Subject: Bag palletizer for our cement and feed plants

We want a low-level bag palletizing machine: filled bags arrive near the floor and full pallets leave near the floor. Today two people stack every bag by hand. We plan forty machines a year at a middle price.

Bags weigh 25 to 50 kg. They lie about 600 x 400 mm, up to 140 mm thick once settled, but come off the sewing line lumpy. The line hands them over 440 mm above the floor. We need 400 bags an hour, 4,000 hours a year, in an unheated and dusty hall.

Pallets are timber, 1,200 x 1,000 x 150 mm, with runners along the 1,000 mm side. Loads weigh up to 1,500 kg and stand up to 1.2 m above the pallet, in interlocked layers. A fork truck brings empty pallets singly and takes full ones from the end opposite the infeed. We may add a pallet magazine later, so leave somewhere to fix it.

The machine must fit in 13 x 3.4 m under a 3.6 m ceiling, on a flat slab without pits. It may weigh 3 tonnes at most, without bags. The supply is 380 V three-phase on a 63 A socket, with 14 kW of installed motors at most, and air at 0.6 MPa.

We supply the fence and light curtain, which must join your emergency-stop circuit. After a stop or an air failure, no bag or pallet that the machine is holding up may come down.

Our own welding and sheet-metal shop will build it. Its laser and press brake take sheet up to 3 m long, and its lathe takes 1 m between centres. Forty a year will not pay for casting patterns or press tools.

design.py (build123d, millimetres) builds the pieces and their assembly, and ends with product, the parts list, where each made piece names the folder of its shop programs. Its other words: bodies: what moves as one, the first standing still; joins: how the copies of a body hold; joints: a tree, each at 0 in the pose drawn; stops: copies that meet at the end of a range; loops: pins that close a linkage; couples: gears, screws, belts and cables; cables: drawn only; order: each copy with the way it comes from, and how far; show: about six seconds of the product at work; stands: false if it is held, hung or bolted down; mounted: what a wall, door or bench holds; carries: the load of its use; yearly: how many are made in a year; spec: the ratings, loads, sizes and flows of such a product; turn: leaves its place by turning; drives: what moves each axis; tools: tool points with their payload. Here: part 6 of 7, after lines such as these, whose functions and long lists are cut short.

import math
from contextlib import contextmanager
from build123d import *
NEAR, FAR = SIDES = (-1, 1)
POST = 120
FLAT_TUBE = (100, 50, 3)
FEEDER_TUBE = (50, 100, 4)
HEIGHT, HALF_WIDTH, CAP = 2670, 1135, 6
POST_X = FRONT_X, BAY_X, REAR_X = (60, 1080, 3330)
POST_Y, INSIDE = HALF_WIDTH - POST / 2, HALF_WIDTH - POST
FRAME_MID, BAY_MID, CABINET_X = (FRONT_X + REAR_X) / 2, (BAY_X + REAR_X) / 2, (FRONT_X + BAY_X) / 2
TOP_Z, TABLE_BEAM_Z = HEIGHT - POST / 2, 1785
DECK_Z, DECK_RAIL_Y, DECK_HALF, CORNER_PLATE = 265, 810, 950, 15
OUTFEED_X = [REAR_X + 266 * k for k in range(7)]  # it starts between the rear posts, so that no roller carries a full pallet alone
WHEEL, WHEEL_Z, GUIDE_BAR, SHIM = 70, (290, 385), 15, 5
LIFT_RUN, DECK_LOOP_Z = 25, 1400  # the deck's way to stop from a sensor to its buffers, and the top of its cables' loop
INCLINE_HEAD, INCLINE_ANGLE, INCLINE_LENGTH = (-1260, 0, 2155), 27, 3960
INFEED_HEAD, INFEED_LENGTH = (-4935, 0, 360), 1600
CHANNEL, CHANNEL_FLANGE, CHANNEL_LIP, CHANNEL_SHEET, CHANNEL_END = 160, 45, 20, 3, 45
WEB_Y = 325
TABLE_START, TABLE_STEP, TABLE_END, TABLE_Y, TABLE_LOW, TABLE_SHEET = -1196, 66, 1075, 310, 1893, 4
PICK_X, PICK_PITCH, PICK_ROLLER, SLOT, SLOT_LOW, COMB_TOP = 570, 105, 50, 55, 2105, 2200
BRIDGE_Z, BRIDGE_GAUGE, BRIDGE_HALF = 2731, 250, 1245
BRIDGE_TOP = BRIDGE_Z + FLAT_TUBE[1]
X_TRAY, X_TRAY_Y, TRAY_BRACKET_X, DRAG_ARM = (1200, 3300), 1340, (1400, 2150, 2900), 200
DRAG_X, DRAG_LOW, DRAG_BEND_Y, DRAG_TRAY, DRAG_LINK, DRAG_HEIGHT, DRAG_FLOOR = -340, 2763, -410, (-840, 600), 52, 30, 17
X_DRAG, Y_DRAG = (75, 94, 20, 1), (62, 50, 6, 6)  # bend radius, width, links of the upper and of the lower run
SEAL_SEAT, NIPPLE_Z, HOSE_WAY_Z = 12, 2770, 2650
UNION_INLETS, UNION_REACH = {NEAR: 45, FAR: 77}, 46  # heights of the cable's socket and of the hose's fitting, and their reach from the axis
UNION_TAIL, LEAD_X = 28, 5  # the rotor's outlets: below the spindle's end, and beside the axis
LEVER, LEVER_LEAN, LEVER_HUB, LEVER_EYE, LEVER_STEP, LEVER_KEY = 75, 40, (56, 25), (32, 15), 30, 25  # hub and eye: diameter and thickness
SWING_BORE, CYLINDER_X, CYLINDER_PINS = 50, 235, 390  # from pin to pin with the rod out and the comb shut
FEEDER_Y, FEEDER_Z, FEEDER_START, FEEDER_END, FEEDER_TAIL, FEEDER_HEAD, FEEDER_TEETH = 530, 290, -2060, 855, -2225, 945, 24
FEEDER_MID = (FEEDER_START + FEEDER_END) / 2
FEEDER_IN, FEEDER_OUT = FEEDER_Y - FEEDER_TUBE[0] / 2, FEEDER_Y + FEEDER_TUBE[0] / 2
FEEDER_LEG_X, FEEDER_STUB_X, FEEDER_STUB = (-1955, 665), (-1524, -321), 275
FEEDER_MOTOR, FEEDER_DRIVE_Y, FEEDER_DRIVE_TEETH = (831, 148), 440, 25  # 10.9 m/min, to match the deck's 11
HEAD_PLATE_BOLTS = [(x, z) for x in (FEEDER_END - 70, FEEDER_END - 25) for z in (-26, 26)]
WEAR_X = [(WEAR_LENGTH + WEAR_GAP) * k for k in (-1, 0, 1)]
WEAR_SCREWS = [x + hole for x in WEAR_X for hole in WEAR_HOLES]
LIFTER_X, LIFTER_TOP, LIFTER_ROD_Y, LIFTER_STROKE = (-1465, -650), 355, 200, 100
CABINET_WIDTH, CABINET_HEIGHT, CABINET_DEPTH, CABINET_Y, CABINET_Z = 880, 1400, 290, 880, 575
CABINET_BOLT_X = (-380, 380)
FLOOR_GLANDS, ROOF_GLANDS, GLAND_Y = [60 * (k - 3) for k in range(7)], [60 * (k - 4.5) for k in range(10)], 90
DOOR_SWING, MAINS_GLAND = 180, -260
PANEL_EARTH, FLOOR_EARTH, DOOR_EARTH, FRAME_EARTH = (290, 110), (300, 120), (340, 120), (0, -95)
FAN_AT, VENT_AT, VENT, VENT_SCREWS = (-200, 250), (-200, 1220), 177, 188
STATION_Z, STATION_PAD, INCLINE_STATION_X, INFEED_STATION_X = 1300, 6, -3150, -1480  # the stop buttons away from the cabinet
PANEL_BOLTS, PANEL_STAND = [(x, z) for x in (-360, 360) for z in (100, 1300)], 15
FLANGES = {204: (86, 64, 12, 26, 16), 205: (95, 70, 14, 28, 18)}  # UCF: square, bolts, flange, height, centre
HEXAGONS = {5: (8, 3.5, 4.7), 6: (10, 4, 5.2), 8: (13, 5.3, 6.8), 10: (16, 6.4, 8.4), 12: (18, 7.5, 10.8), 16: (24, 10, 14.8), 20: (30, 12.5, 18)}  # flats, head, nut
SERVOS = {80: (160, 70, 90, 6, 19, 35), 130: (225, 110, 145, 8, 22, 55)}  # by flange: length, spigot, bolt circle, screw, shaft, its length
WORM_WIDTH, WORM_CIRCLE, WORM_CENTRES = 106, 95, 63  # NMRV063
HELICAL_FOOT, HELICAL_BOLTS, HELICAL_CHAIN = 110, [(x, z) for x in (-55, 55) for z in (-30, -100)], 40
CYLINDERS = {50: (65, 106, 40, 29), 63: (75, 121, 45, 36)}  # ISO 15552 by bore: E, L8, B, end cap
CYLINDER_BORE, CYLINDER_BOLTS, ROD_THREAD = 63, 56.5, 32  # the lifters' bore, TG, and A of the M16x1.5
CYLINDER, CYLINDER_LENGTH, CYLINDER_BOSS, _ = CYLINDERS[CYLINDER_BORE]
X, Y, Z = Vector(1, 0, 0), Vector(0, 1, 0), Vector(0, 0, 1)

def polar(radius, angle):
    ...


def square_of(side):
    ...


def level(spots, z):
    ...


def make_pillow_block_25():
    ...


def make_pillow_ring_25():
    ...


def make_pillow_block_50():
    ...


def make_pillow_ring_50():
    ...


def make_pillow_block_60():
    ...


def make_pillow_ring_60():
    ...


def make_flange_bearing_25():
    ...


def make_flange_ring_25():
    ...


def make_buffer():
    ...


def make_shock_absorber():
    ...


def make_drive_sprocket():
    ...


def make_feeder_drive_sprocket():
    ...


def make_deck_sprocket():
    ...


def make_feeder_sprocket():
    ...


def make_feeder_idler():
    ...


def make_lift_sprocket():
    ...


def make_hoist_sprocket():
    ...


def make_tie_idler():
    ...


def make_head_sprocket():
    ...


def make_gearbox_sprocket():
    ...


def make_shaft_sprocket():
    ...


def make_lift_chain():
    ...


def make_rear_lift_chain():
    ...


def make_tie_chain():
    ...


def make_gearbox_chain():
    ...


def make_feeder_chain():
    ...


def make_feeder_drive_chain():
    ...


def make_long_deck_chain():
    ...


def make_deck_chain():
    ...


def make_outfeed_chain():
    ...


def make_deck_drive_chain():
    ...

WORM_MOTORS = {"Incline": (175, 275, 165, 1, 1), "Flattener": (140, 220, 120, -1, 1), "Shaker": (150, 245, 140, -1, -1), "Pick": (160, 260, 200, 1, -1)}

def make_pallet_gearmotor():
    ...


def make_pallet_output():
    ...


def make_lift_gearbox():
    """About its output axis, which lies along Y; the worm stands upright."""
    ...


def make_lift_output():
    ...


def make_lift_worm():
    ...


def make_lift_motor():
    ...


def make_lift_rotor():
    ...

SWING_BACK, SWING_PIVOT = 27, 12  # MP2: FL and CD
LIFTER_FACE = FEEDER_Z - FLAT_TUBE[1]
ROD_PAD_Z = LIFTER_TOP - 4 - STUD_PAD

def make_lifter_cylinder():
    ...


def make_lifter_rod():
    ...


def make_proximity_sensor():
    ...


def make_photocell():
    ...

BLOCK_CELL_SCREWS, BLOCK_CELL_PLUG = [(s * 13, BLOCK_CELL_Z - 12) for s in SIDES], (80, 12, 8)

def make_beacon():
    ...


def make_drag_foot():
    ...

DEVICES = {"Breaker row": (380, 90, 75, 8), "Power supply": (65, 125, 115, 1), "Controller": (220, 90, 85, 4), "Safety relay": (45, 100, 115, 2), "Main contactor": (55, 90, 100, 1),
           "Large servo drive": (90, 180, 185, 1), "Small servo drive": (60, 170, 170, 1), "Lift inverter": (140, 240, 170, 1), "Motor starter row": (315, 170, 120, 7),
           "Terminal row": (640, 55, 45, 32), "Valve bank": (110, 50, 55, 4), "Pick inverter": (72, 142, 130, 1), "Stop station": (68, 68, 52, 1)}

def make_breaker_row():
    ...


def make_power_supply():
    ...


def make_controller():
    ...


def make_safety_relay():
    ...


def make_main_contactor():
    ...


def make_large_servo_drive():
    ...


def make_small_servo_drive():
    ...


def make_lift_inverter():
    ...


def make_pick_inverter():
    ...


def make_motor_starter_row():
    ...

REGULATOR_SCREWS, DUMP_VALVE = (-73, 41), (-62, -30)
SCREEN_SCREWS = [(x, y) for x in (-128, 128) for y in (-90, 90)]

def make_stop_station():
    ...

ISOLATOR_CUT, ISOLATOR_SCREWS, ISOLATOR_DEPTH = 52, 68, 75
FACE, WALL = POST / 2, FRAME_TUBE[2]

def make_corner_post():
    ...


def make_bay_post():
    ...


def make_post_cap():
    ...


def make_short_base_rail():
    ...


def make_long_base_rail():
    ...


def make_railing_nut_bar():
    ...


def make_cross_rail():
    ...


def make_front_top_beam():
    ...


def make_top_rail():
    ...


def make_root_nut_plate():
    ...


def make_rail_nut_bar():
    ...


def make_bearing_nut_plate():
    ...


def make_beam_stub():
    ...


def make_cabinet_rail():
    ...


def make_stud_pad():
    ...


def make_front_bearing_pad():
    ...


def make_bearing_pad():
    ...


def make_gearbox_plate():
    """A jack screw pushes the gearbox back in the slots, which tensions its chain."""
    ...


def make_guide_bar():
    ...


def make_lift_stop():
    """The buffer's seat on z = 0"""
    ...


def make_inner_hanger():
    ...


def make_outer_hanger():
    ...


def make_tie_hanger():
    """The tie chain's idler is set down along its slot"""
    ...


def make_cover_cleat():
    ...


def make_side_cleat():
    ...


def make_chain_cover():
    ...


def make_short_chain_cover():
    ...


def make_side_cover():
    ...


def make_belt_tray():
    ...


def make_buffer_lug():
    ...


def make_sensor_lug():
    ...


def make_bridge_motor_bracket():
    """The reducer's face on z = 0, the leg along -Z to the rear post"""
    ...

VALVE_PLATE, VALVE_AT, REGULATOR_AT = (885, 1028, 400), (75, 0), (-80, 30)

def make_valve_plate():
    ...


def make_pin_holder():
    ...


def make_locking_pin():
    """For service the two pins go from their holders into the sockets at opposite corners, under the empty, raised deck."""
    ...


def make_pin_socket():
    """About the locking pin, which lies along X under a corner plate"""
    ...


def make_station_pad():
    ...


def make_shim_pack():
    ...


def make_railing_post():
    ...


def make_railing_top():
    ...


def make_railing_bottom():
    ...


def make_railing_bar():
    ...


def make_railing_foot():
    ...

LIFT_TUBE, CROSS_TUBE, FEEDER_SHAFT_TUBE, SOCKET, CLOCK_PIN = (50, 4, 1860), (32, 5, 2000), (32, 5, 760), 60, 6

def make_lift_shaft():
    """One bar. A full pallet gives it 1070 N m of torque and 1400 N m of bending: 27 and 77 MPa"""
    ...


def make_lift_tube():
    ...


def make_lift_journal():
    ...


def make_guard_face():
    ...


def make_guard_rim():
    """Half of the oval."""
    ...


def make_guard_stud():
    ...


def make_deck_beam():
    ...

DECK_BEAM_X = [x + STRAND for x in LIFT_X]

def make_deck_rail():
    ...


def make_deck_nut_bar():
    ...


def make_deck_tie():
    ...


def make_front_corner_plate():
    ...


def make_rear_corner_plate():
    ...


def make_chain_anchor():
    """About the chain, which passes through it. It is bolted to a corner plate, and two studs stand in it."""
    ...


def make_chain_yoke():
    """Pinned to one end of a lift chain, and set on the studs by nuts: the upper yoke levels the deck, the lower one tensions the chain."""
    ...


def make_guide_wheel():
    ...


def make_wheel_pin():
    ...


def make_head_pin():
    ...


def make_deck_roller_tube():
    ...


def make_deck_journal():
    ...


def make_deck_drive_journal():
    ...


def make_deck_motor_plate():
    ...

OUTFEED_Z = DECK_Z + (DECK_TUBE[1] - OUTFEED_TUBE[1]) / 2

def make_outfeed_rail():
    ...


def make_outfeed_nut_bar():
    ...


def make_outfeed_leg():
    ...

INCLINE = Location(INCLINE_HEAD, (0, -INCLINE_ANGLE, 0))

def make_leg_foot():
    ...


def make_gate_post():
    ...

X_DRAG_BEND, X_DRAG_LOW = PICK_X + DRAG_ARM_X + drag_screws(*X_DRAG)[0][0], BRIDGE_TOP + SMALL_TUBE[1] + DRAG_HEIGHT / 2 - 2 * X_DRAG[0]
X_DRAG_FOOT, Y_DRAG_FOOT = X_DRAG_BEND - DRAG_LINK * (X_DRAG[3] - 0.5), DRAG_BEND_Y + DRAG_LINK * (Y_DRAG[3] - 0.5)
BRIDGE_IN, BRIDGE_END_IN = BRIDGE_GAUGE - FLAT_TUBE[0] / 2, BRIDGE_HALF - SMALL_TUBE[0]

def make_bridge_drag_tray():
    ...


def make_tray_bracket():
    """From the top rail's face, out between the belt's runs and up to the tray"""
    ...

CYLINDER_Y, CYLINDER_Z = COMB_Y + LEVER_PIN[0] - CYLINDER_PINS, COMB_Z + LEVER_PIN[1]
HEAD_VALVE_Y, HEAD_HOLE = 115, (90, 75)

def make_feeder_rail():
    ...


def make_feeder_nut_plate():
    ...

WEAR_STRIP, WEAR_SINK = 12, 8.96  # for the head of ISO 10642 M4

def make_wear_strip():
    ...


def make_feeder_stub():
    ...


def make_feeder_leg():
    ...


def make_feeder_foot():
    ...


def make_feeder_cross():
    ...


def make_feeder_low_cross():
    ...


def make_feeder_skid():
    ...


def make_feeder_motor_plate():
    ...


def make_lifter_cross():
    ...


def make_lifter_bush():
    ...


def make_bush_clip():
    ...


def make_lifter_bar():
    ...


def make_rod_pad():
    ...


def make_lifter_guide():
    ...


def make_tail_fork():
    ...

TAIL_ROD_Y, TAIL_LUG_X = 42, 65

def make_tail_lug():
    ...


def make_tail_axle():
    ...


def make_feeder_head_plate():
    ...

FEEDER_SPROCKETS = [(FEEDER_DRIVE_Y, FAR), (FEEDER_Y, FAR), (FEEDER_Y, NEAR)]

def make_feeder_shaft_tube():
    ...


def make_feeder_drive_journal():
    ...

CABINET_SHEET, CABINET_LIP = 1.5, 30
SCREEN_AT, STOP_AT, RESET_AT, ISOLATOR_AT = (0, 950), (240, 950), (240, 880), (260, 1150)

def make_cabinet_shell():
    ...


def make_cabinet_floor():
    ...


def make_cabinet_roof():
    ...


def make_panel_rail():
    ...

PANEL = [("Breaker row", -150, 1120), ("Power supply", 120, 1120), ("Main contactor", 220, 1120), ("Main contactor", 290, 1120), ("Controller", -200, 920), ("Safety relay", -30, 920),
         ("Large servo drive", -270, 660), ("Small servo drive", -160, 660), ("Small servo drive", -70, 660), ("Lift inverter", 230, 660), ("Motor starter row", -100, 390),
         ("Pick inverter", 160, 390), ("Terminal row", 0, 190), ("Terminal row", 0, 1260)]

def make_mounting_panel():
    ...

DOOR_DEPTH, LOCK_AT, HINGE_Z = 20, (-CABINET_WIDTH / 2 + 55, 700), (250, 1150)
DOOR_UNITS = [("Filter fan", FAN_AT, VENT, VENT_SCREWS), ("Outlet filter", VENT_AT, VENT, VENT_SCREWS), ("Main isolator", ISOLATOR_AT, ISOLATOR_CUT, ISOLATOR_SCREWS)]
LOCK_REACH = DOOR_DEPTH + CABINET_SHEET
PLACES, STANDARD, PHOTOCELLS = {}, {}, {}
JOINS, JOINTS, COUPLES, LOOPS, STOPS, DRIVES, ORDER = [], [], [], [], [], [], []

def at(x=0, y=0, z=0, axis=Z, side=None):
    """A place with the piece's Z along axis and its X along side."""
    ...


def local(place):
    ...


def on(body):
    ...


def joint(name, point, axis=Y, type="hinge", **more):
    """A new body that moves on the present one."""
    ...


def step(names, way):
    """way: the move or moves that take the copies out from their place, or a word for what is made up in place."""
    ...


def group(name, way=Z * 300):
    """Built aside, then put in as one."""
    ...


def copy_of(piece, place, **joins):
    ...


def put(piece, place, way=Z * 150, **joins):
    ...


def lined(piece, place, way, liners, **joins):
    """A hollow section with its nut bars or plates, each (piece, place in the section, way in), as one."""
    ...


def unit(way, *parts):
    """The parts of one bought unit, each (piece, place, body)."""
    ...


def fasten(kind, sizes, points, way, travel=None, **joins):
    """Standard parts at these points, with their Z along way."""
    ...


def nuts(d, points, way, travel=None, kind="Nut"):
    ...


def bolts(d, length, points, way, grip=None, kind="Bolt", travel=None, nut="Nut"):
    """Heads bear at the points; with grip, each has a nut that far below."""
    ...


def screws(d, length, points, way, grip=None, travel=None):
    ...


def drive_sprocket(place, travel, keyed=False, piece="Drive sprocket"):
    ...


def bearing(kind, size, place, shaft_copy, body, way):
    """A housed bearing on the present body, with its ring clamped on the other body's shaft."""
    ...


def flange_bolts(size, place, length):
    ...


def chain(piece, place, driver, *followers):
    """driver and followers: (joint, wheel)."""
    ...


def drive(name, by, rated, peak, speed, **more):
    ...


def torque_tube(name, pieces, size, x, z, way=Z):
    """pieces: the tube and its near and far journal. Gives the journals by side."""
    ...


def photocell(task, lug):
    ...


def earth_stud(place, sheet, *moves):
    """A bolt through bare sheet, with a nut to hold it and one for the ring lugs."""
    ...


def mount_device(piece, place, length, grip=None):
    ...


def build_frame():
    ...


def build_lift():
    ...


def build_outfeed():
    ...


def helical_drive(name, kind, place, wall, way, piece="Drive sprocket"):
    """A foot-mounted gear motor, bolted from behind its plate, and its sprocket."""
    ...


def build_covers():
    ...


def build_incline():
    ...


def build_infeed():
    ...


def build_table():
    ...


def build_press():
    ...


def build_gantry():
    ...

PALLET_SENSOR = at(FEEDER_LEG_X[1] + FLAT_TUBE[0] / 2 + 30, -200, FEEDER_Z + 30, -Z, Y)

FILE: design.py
def build_feeder():
    with group("feeder", [Z * 135, X * -1500]):
        nut_plate = lambda side: [("Feeder nut plate", at(side * (FEEDER_TUBE[0] / 2 - FEEDER_TUBE[2]), 0, FEEDER_END - FEEDER_MID, X * -side, Z), Z * 100)]
        rails = [lined("Feeder rail", at(FEEDER_MID, -FEEDER_Y, FEEDER_Z, X), Z, nut_plate(NEAR))]
        tops = [put("Feeder cross", at(x, 0, FEEDER_Z + 25, -Y), weld=rails) for x in FEEDER_LEG_X]
        lifters = [put("Lifter cross", at(x, 0, FEEDER_Z - 25, -Y), weld=rails) for x in LIFTER_X]
        rails.append(lined("Feeder rail", at(FEEDER_MID, FEEDER_Y, FEEDER_Z, X), Y * 50, nut_plate(FAR), weld=tops + lifters))
        put("Feeder skid", at(FEEDER_LEG_X[0] + 20, 0, FEEDER_Z + 60, -Y), weld=tops[0])
        for x, top in zip(FEEDER_LEG_X, tops):
            legs = [put("Feeder leg", at(x, side * (FEEDER_IN - 25), (FEEDER_Z + 5) / 2), Z * -80, weld=top) for side in SIDES]
            for side, post in zip(SIDES, legs):
                put("Feeder foot", at(x, side * (FEEDER_IN - 25), 0), Z * -50, weld=post)
        low = put("Feeder low cross", at(FEEDER_LEG_X[1], 0, 50, -Y), X * 150, weld=legs)
        motor = at(FEEDER_MOTOR[0], FEEDER_DRIVE_Y - HELICAL_CHAIN, FEEDER_MOTOR[1], Y, Z)
        put("Feeder motor plate", motor * at(0, -HELICAL_FOOT, 0, -Y), X * 50, weld=[low, tops[1]])
        put("Sensor lug", PALLET_SENSOR, X * 50, weld=tops[1])
        for side, rail in zip(SIDES, rails):
            for x in FEEDER_STUB_X:
                put("Feeder stub", at(x, side * (FEEDER_OUT + FEEDER_STUB / 2), FEEDER_Z, -Y), weld=rail)
            with local(at(FEEDER_TAIL, side * FEEDER_Y, FEEDER_Z)):
                for s in SIDES:
                    fork = put("Tail fork", at(0, s * (FEEDER_TUBE[0] / 2 - 5), 0, Y * s), X * -50, weld=rail)
                    put("Tail lug", at(TAIL_LUG_X, s * TAIL_ROD_Y, 0, X, Z * -s), Y * s * 50, weld=fork)
        photocell("pallet", PALLET_SENSOR)
        driver = helical_drive("feeder chains", "Pallet", motor, 6, X * 150)
        head = joint("feeder shaft", (FEEDER_HEAD, 0, FEEDER_Z))
        with group("feeder head", X * 250):
            with on(head):
                journals = torque_tube(head, ("Feeder shaft tube", *["Feeder drive journal"] * 2), FEEDER_SHAFT_TUBE, FEEDER_HEAD, FEEDER_Z)
                wheels = [drive_sprocket(at(FEEDER_HEAD, side * y, FEEDER_Z, Y * -side), -200, True, "Feeder sprocket" if y == FEEDER_Y else "Feeder drive sprocket") for y, side in FEEDER_SPROCKETS]
            for side in SIDES:
                seat = at(FEEDER_HEAD, side * (FEEDER_OUT + 10), FEEDER_Z, Y * side)
                put("Feeder head plate", seat * Pos(0, 0, -10), Y * side * 60)
                bearing(FLANGES, 205, seat, journals[side], head, Y * side * 60)
                flange_bolts(205, seat, 25)
        chain("Feeder drive chain", at(FEEDER_MOTOR[0], FEEDER_DRIVE_Y, FEEDER_MOTOR[1], -Y), driver, (head, wheels[0]))
        for side, name, wheel in zip(SIDES, ("near", "far"), wheels[:0:-1]):
            bolts(10, 25, [(x, side * (FEEDER_OUT + 10), FEEDER_Z + z) for x, z in HEAD_PLATE_BOLTS], Y * side)
            top = FEEDER_Z + FEEDER_TUBE[1] / 2 + WEAR_STRIP / 2
            for x in WEAR_X:
                put("Wear strip", at(FEEDER_MID + x, side * FEEDER_Y, top, X))
            fasten("Countersunk screw", (4, 16), [(FEEDER_MID + x, side * FEEDER_Y, top + WEAR_STRIP / 2) for x in WEAR_SCREWS], Z)
            with local(at(FEEDER_TAIL, side * FEEDER_Y, FEEDER_Z)):
                with group(f"{name} feeder tail", X * -250):
                    put("Tail axle", at(axis=Y))
                    with on(joint(f"{name} feeder idler", (0, 0, 0))) as body:
                        idler = put("Feeder idler", at(axis=Y), Y * 90)
                    rods = lambda x: [(x, s * TAIL_ROD_Y, 0) for s in SIDES]
                    fasten("Stud", (10, 130), rods(118), X, 30)
                    nuts(10, rods(TAIL_LUG_X - HEXAGONS[10][2]), X, 70)
                nuts(10, rods(TAIL_LUG_X + 8), X, 50)
                chain("Feeder chain", at(axis=-Y), (head, wheel), (body, idler))
        for n, x in enumerate(LIFTER_X):
            for s in SIDES:
                put("Bush clip", at(x, s * LIFTER_ROD_Y, LIFTER_FACE, -Z), Z * -20, clamp=put("Lifter bush", at(x, s * LIFTER_ROD_Y, FEEDER_Z), Z * 70))
            body = joint(f"lifter {n + 1}", (x, 0, LIFTER_FACE), Z, "slide", range=[0, LIFTER_STROKE])
            drive(body, unit(Z * -130, ("Lifter cylinder", at(x, 0, LIFTER_FACE), None), ("Lifter rod", at(x, 0, LIFTER_FACE), body)), 1500, 1870, 100)  # at 0.6 MPa
            fasten("Screw", (8, 16), [(x + a, b, LIFTER_FACE + FLAT_TUBE[2]) for a, b in square_of(CYLINDER_BOLTS)], Z, 70)
            with on(body), group(body + " bar", Z * 320):
                bar = put("Lifter bar", at(x, 0, LIFTER_TOP))
                put("Rod pad", at(x, 0, ROD_PAD_Z), Z * -60, weld=bar)
                for s in SIDES:
                    put("Lifter guide", at(x, s * LIFTER_ROD_Y, LIFTER_TOP - 4), Z * -60, weld=bar)


PANEL_Y = CABINET_SHEET + PANEL_STAND + 2.5


def build_cabinet():
    with local(at(CABINET_X, CABINET_Y, CABINET_Z)):
        hinge = (CABINET_WIDTH / 2 + 8, CABINET_DEPTH + 10)
        with group("cabinet", Y * 500):
            shell = put("Cabinet shell", at())
            put("Cabinet floor", at(), Z * -50, weld=shell)
            put("Cabinet roof", at(0, 0, CABINET_HEIGHT - 2), weld=shell)
            step([copy_of("Panel rail", at(x, CABINET_SHEET + PANEL_STAND / 2), weld=shell) for x, _ in PANEL_BOLTS[::2]], Y * 300)
            with group("panel", Y * 300):
                put("Mounting panel", at(0, PANEL_Y, 0, -Y))
                for piece, x, z in PANEL:
                    mount_device(piece, at(x, PANEL_Y, z, Y), 12, 5.5)
                earth_stud(at(PANEL_EARTH[0], PANEL_Y, PANEL_EARTH[1], Y), 2.5)
            screws(8, 16, [(x, PANEL_Y, z) for x, z in PANEL_BOLTS], Y)
        earth_stud(at(*FLOOR_EARTH, 2), 2, Z * -100, X * -300)
        for xs, z, out in ((FLOOR_GLANDS, 0, -Z), (ROOF_GLANDS, CABINET_HEIGHT, Z)):
            step([copy_of("Gland", at(x, GLAND_Y, z, out)) for x in xs], out * 60)
            step([copy_of("Gland nut", at(x, GLAND_Y, z - 2 * out.Z, -out)) for x in xs], out * -15)
        put("Mains gland", at(MAINS_GLAND, GLAND_Y, 0, -Z), Z * -60)
        put("Mains gland nut", at(MAINS_GLAND, GLAND_Y, 2), Z * 15)
        wall = FLAT_TUBE[2]
        bolts(10, 20, [(x, POST_Y - CABINET_Y, -wall) for x in CABINET_BOLT_X], -Z, wall + 2, travel=70)
        step([copy_of("Shim pack", at(x, POST_Y - CABINET_Y, CABINET_HEIGHT)) for x in CABINET_BOLT_X], Y * 120)
        bolts(10, 25, [(x, POST_Y - CABINET_Y, CABINET_HEIGHT + SHIM + wall) for x in CABINET_BOLT_X], Z, SHIM + wall + 2, travel=75)
        door = joint("door", (*hinge, CABINET_HEIGHT / 2), -Z, range=[0, DOOR_SWING], after={"door lock": 90})
        face = lambda x, z: at(x, CABINET_DEPTH + DOOR_DEPTH, z, Y)
        with group("door unit", [X * 20, Y * 200]), on(door):
            leaf = put("Cabinet door", face(0, CABINET_HEIGHT / 2))
            for z in HINGE_Z:
                fixed, moving = unit(X * 50, ("Hinge pin half", at(*hinge, z), "frame"), ("Hinge socket half", at(*hinge, z), door))
                JOINS.extend([[fixed, shell, "weld"], [moving, leaf, "weld"]])  # welded on before painting and wiring; here they come with the door
            with local(face(*SCREEN_AT)):
                put("Touch screen", at(), Z * 60)
                screws(5, 8, level(SCREEN_SCREWS, -2), -Z)
            for piece, place, _, apart in DOOR_UNITS:
                with local(face(*place)):
                    put(piece, at(), Z * 100)
                    screws(5, 20, level(square_of(apart), 5), Z, 7)
            earth_stud(face(*DOOR_EARTH) * at(0, 0, -2, -Z), 2)
            for piece, place in (("Stop button", STOP_AT), ("Reset button", RESET_AT)):
                put(piece, face(*place), Y * 60)
                put("Button nut", face(*place) * at(0, 0, -2, -Z), Y * -60)
            lock = joint("door lock", face(*LOCK_AT).position, -Y, range=[0, 90])
            unit(Y * 60, ("Lock body", face(*LOCK_AT), None), ("Lock spindle", face(*LOCK_AT), lock))
            put("Button nut", face(*LOCK_AT) * at(0, 0, -2, -Z), Y * -60)
            with on(lock), local(face(*LOCK_AT) * at(0, 0, -LOCK_REACH, -Z)):
                put("Lock cam", at(), Z * 20)
                bolts(6, 12, [(0, 0, 4)], Z)
    with local(at(*VALVE_PLATE, -Y) * at(0, 0, -10, -Z, -X)):
        mount_device("Valve bank", at(-VALVE_AT[0], 0, 0), 8)
        earth_stud(at(*FRAME_EARTH), 5, X * 300)
        put("Filter regulator", at(-REGULATOR_AT[0], REGULATOR_AT[1], 0))
        screws(5, 8, [(x - REGULATOR_AT[0], REGULATOR_AT[1], 3) for x in REGULATOR_SCREWS], Z)
    put("Mains plug", at(BAY_MID, HALF_WIDTH + 70, 50, X), Y * 100)
    put("Hose plug", at(-350, -1150, 8, X))


for build in (build_frame, build_lift, build_covers, build_feeder, build_outfeed, build_cabinet, build_table, build_gantry, build_press, build_incline, build_infeed):
    build()


# ---------------------------------------------------------------- cables and hoses

CABLES = []


def on_copy(name, *point):
    piece, number = name.rsplit("-", 1)
    return (PLACES[piece][int(number) - 1] * Pos(*point)).position

def cable(d, *route, finish="black rubber", bend=None):
    """Along a line of corners, which are rounded. A body's name in the route hands over to that body; None leaves a free loop."""
    body, runs = "frame", [[]]
    for item in route:
        if item is None:
            runs.append([])
        elif isinstance(item, str):
            body = item
        else:
            runs[-1].append((body, Vector(item)))
    through = []
    for run in runs:
        legs = [b - a for (_, a), (_, b) in zip(run, run[1:])]
        room = [leg.length * (0.9 if k in (0, len(legs) - 1) else 0.48) for k, leg in enumerate(legs)]
        through.append((*run[0], legs[0]))
        for k, (body, corner) in enumerate(run[1:-1]):
            back = min(bend or 5 * d, *room[k:k + 2])
            through += [(body, corner - legs[k].normalized() * back, legs[k]), (body, corner + legs[k + 1].normalized() * back, legs[k + 1])]
        through.append((*run[-1], legs[-1]))
    CABLES.append({"d": d, "finish": finish, "through": [[body, [round(v, 1) for v in point], [round(v, 3) for v in way.normalized()]] for body, point, way in through]})


def inside(x, y, z):
    return Vector(CABINET_X + x, CABINET_Y + y, CABINET_Z + z)


def from_floor(gland, z, off=(0, 0)):
    """From the lower terminals through a gland, down to the height z."""
    x, y = [*FLOOR_GLANDS, MAINS_GLAND][gland] + off[0], GLAND_Y + off[1]
    return [inside(x, PANEL_Y + 20 + off[1], 162.5), inside(x, PANEL_Y + 20 + off[1], 130), inside(x, y, 50), inside(x, y, z - CABINET_Z)]


def from_roof(gland, z, off=(0, 0)):
    x, y = ROOF_GLANDS[gland] + off[0], GLAND_Y + off[1]
    return [inside(x, PANEL_Y + 20 + off[1], 1287.5), inside(x, PANEL_Y + 20 + off[1], 1308), inside(x, y, 1368), inside(x, y, z - CABINET_Z)]


def to_sensor(name):
    return [on_copy(name, 0, 0, 50), on_copy(name, 0, 0, 28)]


def to_station(n, x):
    return [on_copy(f"Stop station-{n}", x, -DEVICES["Stop station"][1] / 2 - off, 12) for off in (22, 0)]


def to_worm_motor(task):
    kind, n = ("Flattener", 2) if task == "Infeed" else (task, 1)
    d, length, _, hand, up = WORM_MOTORS[kind]
    box = Vector(-115 - 0.32 * length, hand * WORM_CENTRES + up * (d / 2 + 21), -WORM_WIDTH / 2 - 0.275 * d)
    return [on_copy(f"{kind} gearmotor-{n}", *point) for point in (box - Z * 60, box)]


def to_servo(name, flange, socket):
    return [on_copy(name, 0, flange / 2 + out, socket - SERVOS[flange][0]) for out in (65, 22)]


POWER, ENCODER = (8, 60), (6, 18)  # a servo cable's diameter and its socket
BLUE_HOSE, ORANGE_HOSE = "#2d62b8 plastic", "#f0503a plastic"

# Looms on the panel: diameter, height above it, corners
LOOMS = [(5, 14, (0, 1165), (0, 1210), (100, 1210), (100, 1182.5)),  # breaker to the 24 V supply
         (12, 14, (20, 1075), (20, 1025), (205, 1025), (205, 1075)),  # breaker to the first contactor
         (12, 14, (220, 1165), (220, 1205), (290, 1205), (290, 1165)),  # on to the second
         (8, 14, (290, 1075), (290, 780)),  # on to the inverter
         (8, 14, (305, 1075), (305, 1000), (365, 1000), (365, 505), (30, 505), (30, 475)),  # on to the starters
         *[(6, 38 + 8 * k, (275, 1075), (275, 830), (x + 20, 830), (x + 20, z)) for k, (x, z) in enumerate(((-270, 750), (-160, 745), (-70, 745)))],  # on to the servo drivers
         *[(10, 26, (x, z), (x, 518 + 11 * k), (74 - 11 * k, 518 + 11 * k), (74 - 11 * k, 1232.5)) for k, (x, z) in enumerate(((-270, 570), (-160, 575), (-70, 575)))],  # motors and encoders
         (10, 26, (260, 540), (260, 217.5)),  # lift motor and brake
         (10, 26, (-60, 305), (-60, 217.5)),  # pallet motors
         (10, 26, (-230, 475), (-230, 508), (-360, 508), (-360, 1335), (-300, 1335), (-300, 1287.5)),  # conveyor motors
         (5, 40, (105, 1057.5), (105, 1005), (-110, 1005), (-110, 965)),  # 24 V to the PLC
         (5, 48, (135, 1057.5), (135, 995), (-20, 995), (-20, 970)),  # 24 V to the safety relay
         *[(4, 62, (x, 870), (x, z), (end, z), (end, 1075)) for x, z, end in ((-20, 850, 235), (-40, 842, 280))],  # contactor coils
         *[(4, 70, (-30, 870), (-30, 800), (x, 800), (x, z)) for x, z in ((-280, 750), (-165, 745), (-75, 745), (200, 780))],  # safe torque off
         (5, 14, (-52.5, 920), (-90, 920)),  # safety relay to the PLC: its stop input, and the 24 V of its valve outputs
         (5, 14, (-40, 970), (-40, 1000), (46, 1000), (46, 1232.5)),  # upper stop buttons
         (6, 26, (-7.5, 900), (100, 900), (100, 217.5)),  # lower stop buttons, the site's guards and the dump valve
         (6, 26, (312, 1075), (312, 1010), (365, 1010), (365, 495), (185, 495), (185, 461)),  # on to the pick rollers' inverter
         (4, 26, (170, 540), (170, 520), (135, 520), (135, 461)),  # its bus
         (6, 26, (185, 319), (185, 285), (378, 285), (378, 1260), (320, 1260)),  # its motor
         *[(4, 14, (x, 875), (x, z)) for x, z in ((-295, 750), (-180, 745), (-95, 745))],  # PLC to the servo drivers
         (4, 14, (-125, 875), (-125, 850), (-60, 815), (180, 815), (180, 780)),  # PLC to the inverter
         (6, 14, (-208, 875), (-208, 475)),  # starter coils
         (8, 14, (-280, 965), (-280, 1000), (-350, 1000), (-350, 1260), (-320, 1260)),  # upper inputs and outputs
         (8, 14, (-310, 920), (-345, 920), (-345, 190), (-320, 190))]  # lower inputs and outputs


def wire_cabinet():
    for d, height, *corners in LOOMS:
        cable(d, *[inside(x, PANEL_Y + height, z) for x, z in corners], finish="grey plastic")
    for name, back, z, (x, depth) in (("Touch screen-1", -36, 920, (-200, 85)), ("Stop button-1", -45, STOP_AT[1], (-20, 115)), ("Reset button-1", -45, RESET_AT[1] + 5, (-20, 115))):
        start = on_copy(name, 0, 0, back)
        start.Z = CABINET_Z + z
        cable(5, "door", start, (start.X, CABINET_Y + 240, start.Z), inside(390, 240, z), inside(390, 240, z - 250), None,
              "frame", inside(390, 170, z - 250), inside(390, 170, z), inside(x, 170, z), inside(x, PANEL_Y + depth, z), finish="grey plastic")
    # Mains: from the terminals to the isolator on the door, and back to the breakers
    (x, z), terminal = ISOLATOR_AT, (ISOLATOR_CUT - 1) / 2
    mains = lambda *corners: [inside(*corner) for corner in corners]
    cable(12, *mains((MAINS_GLAND, 35, 217.5), (MAINS_GLAND, 60, 265), (420, 60, 265), (420, 130, z - 50), (420, 200, z - 50), (420, 200, z - 150)), None,
          "door", *mains((360, 265, z - 150), (360, 265, z - 80), (x, 265, z - 80), (x, 265, z - terminal)), finish="grey plastic")
    cable(12, "door", *mains((x, 265, z + terminal), (x, 265, z + 180), (360, 265, z + 180), (360, 265, z + 60)), None,
          "frame", *mains((420, 200, z + 60), (420, 200, z + 190), (-310, 130, z + 190), (-310, 55, z + 70), (-310, 55, 1165)), finish="grey plastic")
    fan = on_copy("Filter fan-1", VENT / 2 - 0.5, 0, -60)
    cable(4, "door", fan, inside(380, 250, FAN_AT[1]), inside(380, 250, 100), None, "frame", inside(375, 130, 100), inside(375, 130, 190), inside(200, 130, 190), inside(200, PANEL_Y + 45, 190), finish="grey plastic")
    # Earth wires: from the terminals to the panel's stud, on to the floor's, and from there to the door and the machine's frame
    panel, floor = inside(PANEL_EARTH[0], PANEL_Y + 8, PANEL_EARTH[1]), inside(*FLOOR_EARTH, 10)
    door, frame = inside(DOOR_EARTH[0], CABINET_DEPTH + DOOR_DEPTH - 10, DOOR_EARTH[1]), on_copy("Valve plate-1", *FRAME_EARTH, -8)
    gland = inside(FLOOR_GLANDS[6], GLAND_Y + 5, 0)
    for route in ([panel + Z * 52.5, panel + Z * 5], [panel - Z * 5, panel - Z * 70, floor - Y * 40, floor - Y * 5], [floor + Y * 5, floor + Y * 40, None, "door", door + Z * 150, door + Z * 5],
                  [floor - X * 5, floor - X * 50, gland + Vector(30, 0, 50), gland + Z * 50, gland - Z * 340, frame - Z * 70, frame - Z * 5]):
        cable(4, *route, finish="#7fae2a plastic")
    plug = on_copy("Mains plug-1", 0, 0, 0)
    outside = HALF_WIDTH + 12
    cable(21, *(out := from_floor(-1, 480)), (out[-1].X + 180, outside, 480), (BAY_X - 30, outside, 480), (BAY_X - 30, outside, 11), (plug.X - 300, plug.Y, 11), plug - X * 100, plug)


def wire_base():
    rail = BAY_X - FACE  # the cables lie against this cross rail

    def down_post(gland, z, off=(0, 0)):
        """Along under the cabinet, then down beside the bay post."""
        out = from_floor(gland, z + 420, off)
        return [*out, (rail - 10, INSIDE + 45 - z, z + 420), (rail - 10, INSIDE + 45 - z, z)]

    box = on_copy("Lift motor-1", -56, 123, -160)
    cable(14, *down_post(1, 60), (rail - 10, box.Y, 60), (rail - 10, box.Y, box.Z), box)
    box = on_copy("Pallet gearmotor-2", 0, 105, -171)
    cable(9, *down_post(2, 80, (3, 0)), (rail - 10, box.Y + 60, 80), box + Y * 60, box)
    cable(4, *down_post(2, 90, (-5, 0)), (rail - 10, PALLET_SENSOR.position.Y, 90), (PALLET_SENSOR.position.X, PALLET_SENSOR.position.Y, 90), *to_sensor(PHOTOCELLS["pallet"]))
    box, beside = on_copy("Pallet gearmotor-1", 0, 105, -171), DECK_RAIL_Y + 42
    lead = to_sensor(PHOTOCELLS["deck"])
    for d, off, end in ((9, 3, [(box.X + 55, beside, 308), (box.X + 55, beside, box.Z), box + Vector(55, 200), box + Y * 90, box]), (4, -5, [(lead[0].X, beside, 308), (lead[0].X, beside, 210), lead[0] - Z * 9, lead[1]])):
        x, y = rail + 30 + off, beside + 5 + off
        cable(d, *from_floor(3, 490 + off, (off, 0)), (x, INSIDE - 10, 490 + off), (x, INSIDE - 10, DECK_LOOP_Z), (BAY_X + FACE, 920 + off, DECK_LOOP_Z), (BAY_X + FACE, 920 + off, DECK_LOOP_Z - 70), None,
              "lift", (DECK_BEAM_X[0] - 50, y, 400), (DECK_BEAM_X[0] - 50, y, 308), *end)
    for n, off in ((3, -3), (4, 3)):
        lead = to_sensor(f"Proximity sensor-{n}")
        cable(4, *from_floor(4, 510 + off, (off, 0)), (rail + 15 + off, INSIDE - 5, 510 + off), (rail + 15 + off, INSIDE - 5, lead[0].Z), *lead)

    def to_rear(k, off):
        """Along the inside of the far base rail."""
        out = from_floor(0, POST + 6, off)
        return [*out, (out[-1].X + 120, INSIDE - 7 - 8 * k, POST + 6), (REAR_X + POST, INSIDE - 7 - 8 * k, POST + 6)]

    box, lead = on_copy("Pallet gearmotor-3", 0, 105, -171), to_sensor(PHOTOCELLS["outfeed"])
    cable(9, *to_rear(2, (3.5, 0)), (OUTFEED_X[1], beside, OUTFEED_Z), (box.X + 55, beside, OUTFEED_Z), (box.X + 55, beside, box.Z), box + Vector(55, 200), box + Y * 90, box)
    cable(4, *to_rear(1, (-4, 3)), (OUTFEED_X[1], beside, OUTFEED_Z - 10), (lead[0].X - 95, beside, OUTFEED_Z - 10), (lead[0].X - 95, beside, 215), (lead[0].X - 95, lead[0].Y, 215), lead[0] - Z * 4, lead[1])
    cable(4, *to_rear(0, (-4, -3)), *((REAR_X + FACE + 4, POST_Y + 40, z) for z in (250, STATION_Z - 200)), *to_station(2, 27))
    cable(4, *down_post(4, 70, (0, 5.5)), (rail - 10, 5 - INSIDE, 70), (POST + 20, 5 - INSIDE, 70), (POST + 20, 5 - INSIDE, 160), (POST + 4, -POST_Y, 250), *to_station(1, 27))
    valve = lambda x: on_copy("Valve bank-1", x, -25, 25)
    cable(9, *from_floor(5, 240, (3, 0)), (valve(48).X, valve(48).Y, 240), valve(48))
    dump = on_copy("Filter regulator-1", sum(DUMP_VALVE) / 2, 48, 46)
    cable(5, *from_floor(5, 255, (-5, 0)), (dump.X, dump.Y + 30, 255), dump + Y * 30, dump)
    for k, (d, z) in enumerate(((6, 30), (6, 160), (4, 95))):  # the bag stop's hoses and its reed switches' lead, up the outside of the bay post
        start, port, x, y, over = on_copy("Valve bank-1", 15 - 25 * k, 25, 25), on_copy("Press cylinder-1", 6 + 7 * k, -56, z), BAY_X - 12 - 8 * k, HALF_WIDTH + 10, TABLE_BEAM_Z + FACE + 5
        source = [start, start + Z * 80, (start.X, y, start.Z + 80)] if d > 4 else [*from_floor(6, 505, (0, -5)), (VALVE_PLATE[0] - 160, INSIDE, 505), (VALVE_PLATE[0] - 160, y, 505)]
        cable(d, *source, (x, y, 505), (x, y, over + 8 * k), (rail - 5, y, over + 8 * k), (rail - 5, CABINET_Y - 30, over + 8 * k), (port.X, CABINET_Y - 150, over), (port.X, port.Y + 45, over), port + Y * 45, port,
              finish=BLUE_HOSE if d > 4 else "black rubber", bend=20)
    for k, (n, z) in enumerate((n, z) for n in (1, 2) for z in (-18, -103 - LIFTER_STROKE)):
        start, port, y, under = valve(27 - 22 * k), on_copy(f"Lifter cylinder-{n}", 0, CYLINDER / 2 + 14, z), FEEDER_OUT + 35 - 9 * k, LIFTER_FACE - 7
        x = port.X + 20 + 12 * (k % 2)
        cable(8, start, (start.X, start.Y, 190), (start.X, y, 190), (FEEDER_END - 100, y, under), (x, y, under), (x, 150, under), port + Y * 35, port)
    for n in (1, 2):
        switch, y = on_copy(f"Lifter cylinder-{n}", -35, 0, -60), FEEDER_OUT + 38 + 5 * n
        cable(4, *(out := from_floor(6, LIFTER_FACE - 5, (6 * n - 9, 0))), (out[-1].X, y, out[-1].Z), (switch.X - 25, y, out[-1].Z), (switch.X - 25, 0, out[-1].Z), switch - X * 25, switch)
    inlet, outlet = [on_copy("Filter regulator-1", x, 0, 34) for x in (30, DUMP_VALVE[0])]
    cable(8, outlet, outlet + X * 3, None, (feed := on_copy("Valve bank-1", 55, 12, 30)) - X * 3, feed, finish=ORANGE_HOSE)
    coil = [Vector(-370 + 8 * (k // 4), -1250, 6 + 0.9 * k) + Vector(polar(245 - 2 * k, 20 - 45 * k)) for k in range(21)]
    cable(12, inlet, inlet - X * 110, (600, 900, 6), (420, 300, 6), (430, -780, 6), (280, -990, 160), (190, -1170, 160), (110, -1240, 20), (-50, -1160, 240), (-30, -970, 300), (-30, -840, 170), (-60, -920, 20), *coil, (-500, -1180, 12), *[on_copy("Hose plug-1", 0, 0, z) for z in (-70, 0)], finish=ORANGE_HOSE, bend=200)


def wire_conveyors():
    beam = TABLE_BEAM_Z + FACE + 6

    def to_beam(gland, x, k, off=(0, 0)):
        """Over the cabinet's roof and down to one of the table's beams."""
        out = from_roof(gland, 2040 + 10 * k, off)
        return [*out, (x, out[-1].Y, out[-1].Z), (x, out[-1].Y, beam)]

    slope = lambda x, y, z: (INCLINE * Pos(x, y, z)).position
    for k, kind in enumerate(("Infeed", "Flattener", "Incline", "Shaker")):
        x, y, lead = 15 + 12 * k, TABLE_Y + 8 + 10 * k, to_worm_motor(kind)
        lip = WEB_Y + CHANNEL_FLANGE + 6 + 10 * k
        sag = [(-1060, y, TABLE_LOW - 6), (-1300, lip, 1640), (-1560, lip, 1650), slope(-950, lip, -72)]
        onward = {"Infeed": [*sag, slope(150 - INCLINE_LENGTH, lip, -72), (INFEED_HEAD[0], lead[0].Y, 5), (lead[0].X + 150, lead[0].Y, 5)],
                  "Flattener": [*sag, slope(-2200, lip, -72), slope(-2310, lead[0].Y, 150)],
                  "Incline": [(-1000, y, TABLE_LOW - 6), (-1000, 420, 1630), (-1070, 420, 1630), (-1070, 400, TABLE_LOW), slope(-480, 400, -72), slope(-603, lead[0].Y, -40)],
                  "Shaker": [(-100, y, TABLE_LOW - 6), (-150, 420, 1790), (-250, lead[0].Y, 1790)]}[kind]
        cable(9, *to_beam(k, x, k), (x, 430 - 12 * k, beam), (-60, y, TABLE_LOW - 6), *onward, *lead, bend=100)
    lip, (x, y, _) = WEB_Y + CHANNEL_FLANGE + 3, (lead := to_station(4, 27))[0]
    station = lambda end: [on_copy("Stop station-3", end * off, 0, 12) for off in (80, DEVICES["Stop station"][0] / 2)]
    cable(4, *to_beam(1, 21, 6, (6.5, 0)), (21, 440, beam + 8), (-60, TABLE_Y + 13, TABLE_LOW - 14), (-1060, TABLE_Y + 13, TABLE_LOW - 14), (-1300, lip, 1632), (-1560, lip, 1642), slope(-950, lip + 8, -62),
          slope(INCLINE_STATION_X + 350, lip, -62), slope(INCLINE_STATION_X + 200, lip, 0), *station(1), bend=100)
    cable(4, *station(-1)[::-1], slope(INCLINE_STATION_X - 200, lip, 0), slope(INCLINE_STATION_X - 350, lip, -62), slope(150 - INCLINE_LENGTH, lip + 8, -62), (INFEED_HEAD[0], 460, 3), (x, 460, 3), (x, y, 3), *lead, bend=60)
    lead = to_worm_motor("Pick")
    slack = [(200, 40, beam - 40), (470, 60, 1790), (500, 70, 1630), (lead[0].X, lead[0].Y, 1630), lead[0]]
    cable(9, *to_beam(4, 105, 4), (105, 500, beam), (105, 140, beam), *slack, lead[1], bend=100)
    lead = to_sensor(PHOTOCELLS["bag"])
    cable(4, *to_beam(5, 5, 5, (-5, 0)), (5, -TABLE_Y - 15, beam), (-40, -TABLE_Y - 20, 1920), (-190, -420, 2090), lead[0] - Z * 50, *lead, bend=40)
    base = on_copy("Beacon-1", 0, 52.5, 20)
    cable(5, *(out := from_roof(5, 2100, (0, 5))), (-8, out[-1].Y, 2100), (-8, POST_Y, 2100), (-8, POST_Y, base.Z - 110), base - Z * 40, base)
    lead = to_sensor(PHOTOCELLS["pick"])
    cable(4, *to_beam(5, BAY_X + 10, 2, (5, 0)), (BAY_X + 10, 0, beam), (lead[0].X, 0, beam), *lead)
    plug, x = on_copy("Block photocell-2", *BLOCK_CELL_PLUG), BAY_X - 20
    cable(4, *to_beam(4, x, 1, (6.5, 0)), (x, plug.Y + 220, beam), (plug.X, plug.Y + 120, beam), plug + Y * 40, plug)
    lead = to_sensor(PHOTOCELLS["head"])
    cable(4, *to_beam(5, BAY_X + 20, 3, (0, -5)), (BAY_X + 20, 90 - INSIDE, beam), (1000, 10 - INSIDE, beam), (960, -1060, 2000), (lead[0].X, lead[0].Y - 10, 2150), *lead, bend=60)


def wire_gantry():
    lane = lambda k: X_TRAY_Y + 9 * (k - 3.5)
    half_circle = lambda radius: [polar(1.08 * radius, 247.5 - 45 * n) for n in range(4)]

    def up_post(k):
        """From above the cabinet, up the bay post and out to the cable tray."""
        x, y = BAY_X - FACE - 6, POST_Y - 32 + 9 * k
        return [(x - 90, y, 2100 + 9 * k), (x, y, 2100 + 9 * k), (x, y, 2520 - 9 * k), (x, lane(k), 2520 - 9 * k)]

    def to_bridge(k):
        """Through the bridge's drag chain."""
        y, radius = lane(k), X_DRAG[0]
        round_bend = [(X_DRAG_BEND - x, y, X_DRAG_LOW + radius + z) for x, z in half_circle(radius)]
        return [*up_post(k), (BAY_X - FACE - 6, y, X_DRAG_LOW), (X_DRAG_FOOT, y, X_DRAG_LOW), "bridge", *round_bend, (X_DRAG_BEND - DRAG_LINK * X_DRAG[2], y, X_DRAG_LOW + 2 * radius)]

    def to_carriage(k, across, out):
        """On through the carriage's drag chain, at this place in its section."""
        radius, _, upper, _ = Y_DRAG
        x, low, high = PICK_X + DRAG_X + across, DRAG_LOW - out, DRAG_LOW + 2 * radius + out
        round_bend = [(x, DRAG_BEND_Y + y, DRAG_LOW + radius + z) for y, z in half_circle(radius + out)]
        start = to_bridge(k)
        return [*start, (x, *start[-1][1:]), (x, BRIDGE_HALF - 100, low), (x, DRAG_TRAY[1], low), "carriage", *round_bend, (x, DRAG_BEND_Y + DRAG_LINK * (upper + 1), high)]

    for k, (d, socket) in enumerate((POWER, ENCODER)):
        off = (8 * k - 4, 0)
        lead, z = to_servo("Large servo-1", 130, socket), HEIGHT - POST - 45 - 9 * k
        cable(d, *from_roof(6, 2060 + 9 * k, off), (1030 + 9 * k, HALF_WIDTH + 20, 2060 + 9 * k), (1030 + 9 * k, HALF_WIDTH + 20, z), (lead[0].X - 75, HALF_WIDTH + 20, z), (lead[0].X - 75, lead[0].Y, z), lead[0] - X * 75, *lead)
        lead, start = to_servo("Small servo-1", 80, socket), to_bridge(6 + k)
        x, y, z = PICK_X + DRAG_X + 10 - 12 * k, BRIDGE_HALF + 15 + 12 * k, start[-1][2]
        cable(d, *from_roof(7, start[0][2], off), *start, (x, *start[-1][1:]), (x, y, z), (lead[0].X, y, z), lead[1] + Y * 20, lead[1])
        lead, start = to_servo("Small servo-2", 80, socket), to_carriage(4 + k, 10 - 9 * k, 5)
        cable(d, *from_roof(8, start[0][2], off), *start, (PICK_X - 200, lead[0].Y + 50, 2960 + 20 * k), lead[0] - Vector(60, 0, 70), *lead)
    for n in (1, 2):
        lead, z = to_sensor(f"Proximity sensor-{n}"), TOP_Z + 20 + 8 * n
        cable(4, *from_roof(0, 2150, (8 * n - 12, 5.5)), (POST + 5 * n, INSIDE - 4, 2200), (POST + 5 * n, INSIDE - 4, z), (lead[0].X - 60, INSIDE - 4, z), (lead[0].X, lead[0].Y, z + 15), *lead)
    plug, z, x = on_copy("Block photocell-1", *BLOCK_CELL_PLUG), TOP_Z + 44, REAR_X - FACE - 4
    cable(4, *from_roof(0, 2150, (0, -6.5)), (POST + 15, INSIDE - 4, 2200), (POST + 15, INSIDE - 4, z), (x, INSIDE - 4, z), (x, plug.Y - 60, z), (x, plug.Y - 60, HEIGHT + 30), plug - Y * 60, plug)
    start, lead = to_bridge(0), to_sensor(PHOTOCELLS["carriage"])
    rear, front, end = PICK_X + BRIDGE_IN - 4, PICK_X - BRIDGE_IN + 20, BRIDGE_HALF - 55
    cable(4, *from_roof(9, start[0][2], (-5, 3)), *start, (front - 105, *start[-1][1:]), (front - 105, end, BRIDGE_TOP + 5), (front, end, BRIDGE_TOP + 5), (front + 80, end, BRIDGE_Z + 5), (rear, end, BRIDGE_Z + 5),
          (rear, lead[0].Y + 110, BRIDGE_Z + 5), lead[0] + Y * 40, *lead)
    start, lead = to_carriage(1, -10, 5), to_sensor("Proximity sensor-5")
    cable(4, *from_roof(9, start[0][2], (-5, -3)), *start, (start[-1][0], lead[0].Y, 2900), lead[0] + Vector(-80, 0, 30), *lead)
    air = on_copy("Valve bank-1", 40, 25, 25)
    outside = HALF_WIDTH + 8
    sources = {NEAR: from_roof(9, 2118, (3, 0)), FAR: [air, air + Z * 60, (air.X, outside, air.Z + 60), (BAY_X, outside, air.Z + 60), (BAY_X, outside, 2035), (860, outside, 2035), (860, POST_Y, 2127)]}
    # The gripper's cable and hose end at the rotary union's case; a second pair turns with the spindle, from the rotor to the valve bank
    for k, side in enumerate(SIDES):
        start, x, beside = to_carriage(2 + k, 5 * side, -5), PICK_X + LEAD_X * side, PICK_X + side * HEAD_HOLE[0]
        inlet, outlet = on_copy("Rotary union-1", 0, UNION_REACH, UNION_INLETS[side]), on_copy("Union rotor-1", LEAD_X * side, 0, -UNION_TAIL)
        valve, finish = on_copy("Valve bank-2", 55 * side, 0, 30), BLUE_HOSE if k else "black rubber"
        cable(8, *sources[side], *start, (start[-1][0], 120 - 5 * side, 2900), (inlet.X, 120 - 5 * side, inlet.Z), inlet, finish=finish)
        cable(8, "turn", outlet, outlet - Z * 40, None,
              (x, -4, HOSE_WAY_Z + 26), (x, -4, HOSE_WAY_Z - 4), (x, 65, HOSE_WAY_Z - 4), (beside, 65, HOSE_WAY_Z - 4), (beside, valve.Y + 10, valve.Z), valve + Y * 10, finish=finish)
    # Each cylinder's two hoses and the lead of its reed switches go down through the head plate and under the profile
    square, dead, _, cap = CYLINDERS[SWING_BORE]
    middle, apart = SWING_BACK + (dead + LEVER) / 2, (dead + LEVER - cap) / 2
    for n, side in enumerate(SIDES):
        for d, out, s in ((6, -6, -1), (6, -6, 1), (3, 3, 0)):
            end = on_copy(f"Swing cylinder-{n + 1}", 0, square / 2 + (14 if s else -2.5), middle + s * apart)
            valve = on_copy("Valve bank-2", side * (30 + 2 * out), 7 * s * side, 55)
            x, y, low = PICK_X + side * (HEAD_HOLE[0] + out), HEAD_HOLE[1] + 7 * s * side, CYLINDER_Z - 75
            cable(d, "turn", valve, valve + Z * 25, (x, y, valve.Z + 25), (x, y, low), (end.X, end.Y, low), end, finish=BLUE_HOSE if s else "black rubber")


for wire in (wire_cabinet, wire_base, wire_conveyors, wire_gantry):
    wire()


if __name__ == "__main__":
    def copies(name, piece):
        return [place * piece for place in PLACES[name]]

    assembly = Compound(children=[
        *copies("Corner post", make_corner_post()),  # Corner post
        *copies("Short base rail", make_short_base_rail()),  # Short base rail
        *copies("Bay post", make_bay_post()),  # Bay post
        *copies("Long base rail", make_long_base_rail()),  # Long base rail
        *copies("Railing nut bar", make_railing_nut_bar()),  # Railing nut bar
        *copies("Top rail", make_top_rail()),  # Top rail
        *copies("Rail nut bar", make_rail_nut_bar()),  # Rail nut bar
        *copies("Bearing nut plate", make_bearing_nut_plate()),  # Bearing nut plate
        *copies("Post cap", make_post_cap()),  # Post cap
        *copies("Front bearing pad", make_front_bearing_pad()),  # Front bearing pad
        *copies("Inner hanger", make_inner_hanger()),  # Inner hanger
        *copies("Outer hanger", make_outer_hanger()),  # Outer hanger
        *copies("Bearing pad", make_bearing_pad()),  # Bearing pad
        *copies("Tie hanger", make_tie_hanger()),  # Tie hanger
        *copies("Station pad", make_station_pad()),  # Station pad
        *copies("Guide bar", make_guide_bar()),  # Guide bar
        *copies("Cover cleat", make_cover_cleat()),  # Cover cleat
        *copies("Side cleat", make_side_cleat()),  # Side cleat
        *copies("Pin socket", make_pin_socket()),  # Pin socket
        *copies("Belt tray", make_belt_tray()),  # Belt tray
        *copies("Buffer lug", make_buffer_lug()),  # Buffer lug
        *copies("Gearbox plate", make_gearbox_plate()),  # Gearbox plate
        *copies("Stud pad", make_stud_pad()),  # Stud pad
        *copies("Sensor lug", make_sensor_lug()),  # Sensor lug
        *copies("Guard stud", make_guard_stud()),  # Guard stud
        *copies("Cross rail", make_cross_rail()),  # Cross rail
        *copies("Front top beam", make_front_top_beam()),  # Front top beam
        *copies("Root nut plate", make_root_nut_plate()),  # Root nut plate
        *copies("Cabinet rail", make_cabinet_rail()),  # Cabinet rail
        *copies("Bridge motor bracket", make_bridge_motor_bracket()),  # Bridge motor bracket
        *copies("Tray bracket", make_tray_bracket()),  # Tray bracket
        *copies("Bridge drag tray", make_bridge_drag_tray()),  # Bridge drag tray
        *copies("Valve plate", make_valve_plate()),  # Valve plate
        *copies("Beam stub", make_beam_stub()),  # Beam stub
        *copies("Gate post", make_gate_post()),  # Gate post
        *copies("Pin holder", make_pin_holder()),  # Pin holder
        *copies("Locking pin", make_locking_pin()),  # Locking pin
        *copies("Stop station", make_stop_station()),  # Stop station
        *copies("Drag foot", make_drag_foot()),  # Drag foot
        *copies("Beacon", make_beacon()),  # Beacon
        *copies("Shock absorber", make_shock_absorber()),  # Shock absorber
        *copies("Proximity sensor", make_proximity_sensor()),  # Proximity sensor
        *copies("Photocell", make_photocell()),  # Photocell
        *copies("Lift stop", make_lift_stop()),  # Lift stop
        *copies("Buffer", make_buffer()),  # Buffer
        *copies("Lift shaft", make_lift_shaft()),  # Lift shaft
        *copies("Hoist sprocket", make_hoist_sprocket()),  # Hoist sprocket
        *copies("Pillow block 60", make_pillow_block_60()),  # Pillow block 60
        *copies("Pillow ring 60", make_pillow_ring_60()),  # Pillow ring 60
        *copies("Lift tube", make_lift_tube()),  # Lift tube
        *copies("Lift journal", make_lift_journal()),  # Lift journal
        *copies("Lift sprocket", make_lift_sprocket()),  # Lift sprocket
        *copies("Pillow block 50", make_pillow_block_50()),  # Pillow block 50
        *copies("Pillow ring 50", make_pillow_ring_50()),  # Pillow ring 50
        *copies("Head sprocket", make_head_sprocket()),  # Head sprocket
        *copies("Head pin", make_head_pin()),  # Head pin
        *copies("Shim pack", make_shim_pack()),  # Shim pack
        *copies("Tie idler", make_tie_idler()),  # Tie idler
        *copies("Wheel pin", make_wheel_pin()),  # Wheel pin
        *copies("Tie chain", make_tie_chain()),  # Tie chain
        *copies("Deck beam", make_deck_beam()),  # Deck beam
        *copies("Deck rail", make_deck_rail()),  # Deck rail
        *copies("Deck nut bar", make_deck_nut_bar()),  # Deck nut bar
        *copies("Deck tie", make_deck_tie()),  # Deck tie
        *copies("Front corner plate", make_front_corner_plate()),  # Front corner plate
        *copies("Rear corner plate", make_rear_corner_plate()),  # Rear corner plate
        *copies("Deck motor plate", make_deck_motor_plate()),  # Deck motor plate
        *copies("Pallet gearmotor", make_pallet_gearmotor()),  # Pallet gearmotor
        *copies("Pallet output", make_pallet_output()),  # Pallet output
        *copies("Feeder drive sprocket", make_feeder_drive_sprocket()),  # Feeder drive sprocket
        *copies("Deck roller tube", make_deck_roller_tube()),  # Deck roller tube
        *copies("Deck journal", make_deck_journal()),  # Deck journal
        *copies("Deck drive journal", make_deck_drive_journal()),  # Deck drive journal
        *copies("Deck sprocket", make_deck_sprocket()),  # Deck sprocket
        *copies("Pillow block 25", make_pillow_block_25()),  # Pillow block 25
        *copies("Pillow ring 25", make_pillow_ring_25()),  # Pillow ring 25
        *copies("Deck drive chain", make_deck_drive_chain()),  # Deck drive chain
        *copies("Deck chain", make_deck_chain()),  # Deck chain
        *copies("Long deck chain", make_long_deck_chain()),  # Long deck chain
        *copies("Guide wheel", make_guide_wheel()),  # Guide wheel
        *copies("Chain anchor", make_chain_anchor()),  # Chain anchor
        *copies("Chain yoke", make_chain_yoke()),  # Chain yoke
        *copies("Lift chain", make_lift_chain()),  # Lift chain
        *copies("Rear lift chain", make_rear_lift_chain()),  # Rear lift chain
        *copies("Lift gearbox", make_lift_gearbox()),  # Lift gearbox
        *copies("Lift output", make_lift_output()),  # Lift output
        *copies("Lift worm", make_lift_worm()),  # Lift worm
        *copies("Lift motor", make_lift_motor()),  # Lift motor

        *copies("Lift rotor", make_lift_rotor()),  # Lift rotor
        *copies("Gearbox sprocket", make_gearbox_sprocket()),  # Gearbox sprocket
        *copies("Shaft sprocket", make_shaft_sprocket()),  # Shaft sprocket
        *copies("Gearbox chain", make_gearbox_chain()),  # Gearbox chain
        *copies("Guard face", make_guard_face()),  # Guard face
        *copies("Guard rim", make_guard_rim()),  # Guard rim
        *copies("Side cover", make_side_cover()),  # Side cover
        *copies("Chain cover", make_chain_cover()),  # Chain cover
        *copies("Short chain cover", make_short_chain_cover()),  # Short chain cover
        *copies("Railing bottom", make_railing_bottom()),  # Railing bottom
        *copies("Railing bar", make_railing_bar()),  # Railing bar
        *copies("Railing post", make_railing_post()),  # Railing post
        *copies("Railing foot", make_railing_foot()),  # Railing foot
        *copies("Railing top", make_railing_top()),  # Railing top
        *copies("Feeder rail", make_feeder_rail()),  # Feeder rail
        *copies("Feeder nut plate", make_feeder_nut_plate()),  # Feeder nut plate
        *copies("Feeder cross", make_feeder_cross()),  # Feeder cross
        *copies("Lifter cross", make_lifter_cross()),  # Lifter cross
        *copies("Feeder skid", make_feeder_skid()),  # Feeder skid
        *copies("Feeder leg", make_feeder_leg()),  # Feeder leg
        *copies("Feeder foot", make_feeder_foot()),  # Feeder foot
        *copies("Feeder low cross", make_feeder_low_cross()),  # Feeder low cross
        *copies("Feeder motor plate", make_feeder_motor_plate()),  # Feeder motor plate
        *copies("Feeder stub", make_feeder_stub()),  # Feeder stub
        *copies("Tail fork", make_tail_fork()),  # Tail fork
        *copies("Tail lug", make_tail_lug()),  # Tail lug
        *copies("Drive sprocket", make_drive_sprocket()),  # Drive sprocket
        *copies("Feeder shaft tube", make_feeder_shaft_tube()),  # Feeder shaft tube
        *copies("Feeder drive journal", make_feeder_drive_journal()),  # Feeder drive journal
        *copies("Feeder sprocket", make_feeder_sprocket()),  # Feeder sprocket
        *copies("Feeder head plate", make_feeder_head_plate()),  # Feeder head plate
        *copies("Flange bearing 25", make_flange_bearing_25()),  # Flange bearing 25
        *copies("Flange ring 25", make_flange_ring_25()),  # Flange ring 25
        *copies("Feeder drive chain", make_feeder_drive_chain()),  # Feeder drive chain
        *copies("Wear strip", make_wear_strip()),  # Wear strip
        *copies("Tail axle", make_tail_axle()),  # Tail axle
        *copies("Feeder idler", make_feeder_idler()),  # Feeder idler
        *copies("Feeder chain", make_feeder_chain()),  # Feeder chain
        *copies("Lifter bush", make_lifter_bush()),  # Lifter bush
        *copies("Bush clip", make_bush_clip()),  # Bush clip
        *copies("Lifter cylinder", make_lifter_cylinder()),  # Lifter cylinder
        *copies("Lifter rod", make_lifter_rod()),  # Lifter rod
        *copies("Lifter bar", make_lifter_bar()),  # Lifter bar
        *copies("Rod pad", make_rod_pad()),  # Rod pad
        *copies("Lifter guide", make_lifter_guide()),  # Lifter guide
        *copies("Outfeed rail", make_outfeed_rail()),  # Outfeed rail
        *copies("Outfeed nut bar", make_outfeed_nut_bar()),  # Outfeed nut bar
        *copies("Outfeed leg", make_outfeed_leg()),  # Outfeed leg
        *copies("Leg foot", make_leg_foot()),  # Leg foot
        *copies("Outfeed chain", make_outfeed_chain()),  # Outfeed chain
        *copies("Cabinet shell", make_cabinet_shell()),  # Cabinet shell
        *copies("Cabinet floor", make_cabinet_floor()),  # Cabinet floor
        *copies("Cabinet roof", make_cabinet_roof()),  # Cabinet roof
        *copies("Panel rail", make_panel_rail()),  # Panel rail
        *copies("Mounting panel", make_mounting_panel()),  # Mounting panel
        *copies("Breaker row", make_breaker_row()),  # Breaker row
        *copies("Power supply", make_power_supply()),  # Power supply
        *copies("Main contactor", make_main_contactor()),  # Main contactor
        *copies("Controller", make_controller()),  # Controller
        *copies("Safety relay", make_safety_relay()),  # Safety relay
        *copies("Large servo drive", make_large_servo_drive()),  # Large servo drive
        *copies("Small servo drive", make_small_servo_drive()),  # Small servo drive
        *copies("Lift inverter", make_lift_inverter()),  # Lift inverter
        *copies("Motor starter row", make_motor_starter_row()),  # Motor starter row
        *copies("Pick inverter", make_pick_inverter()),  # Pick inverter
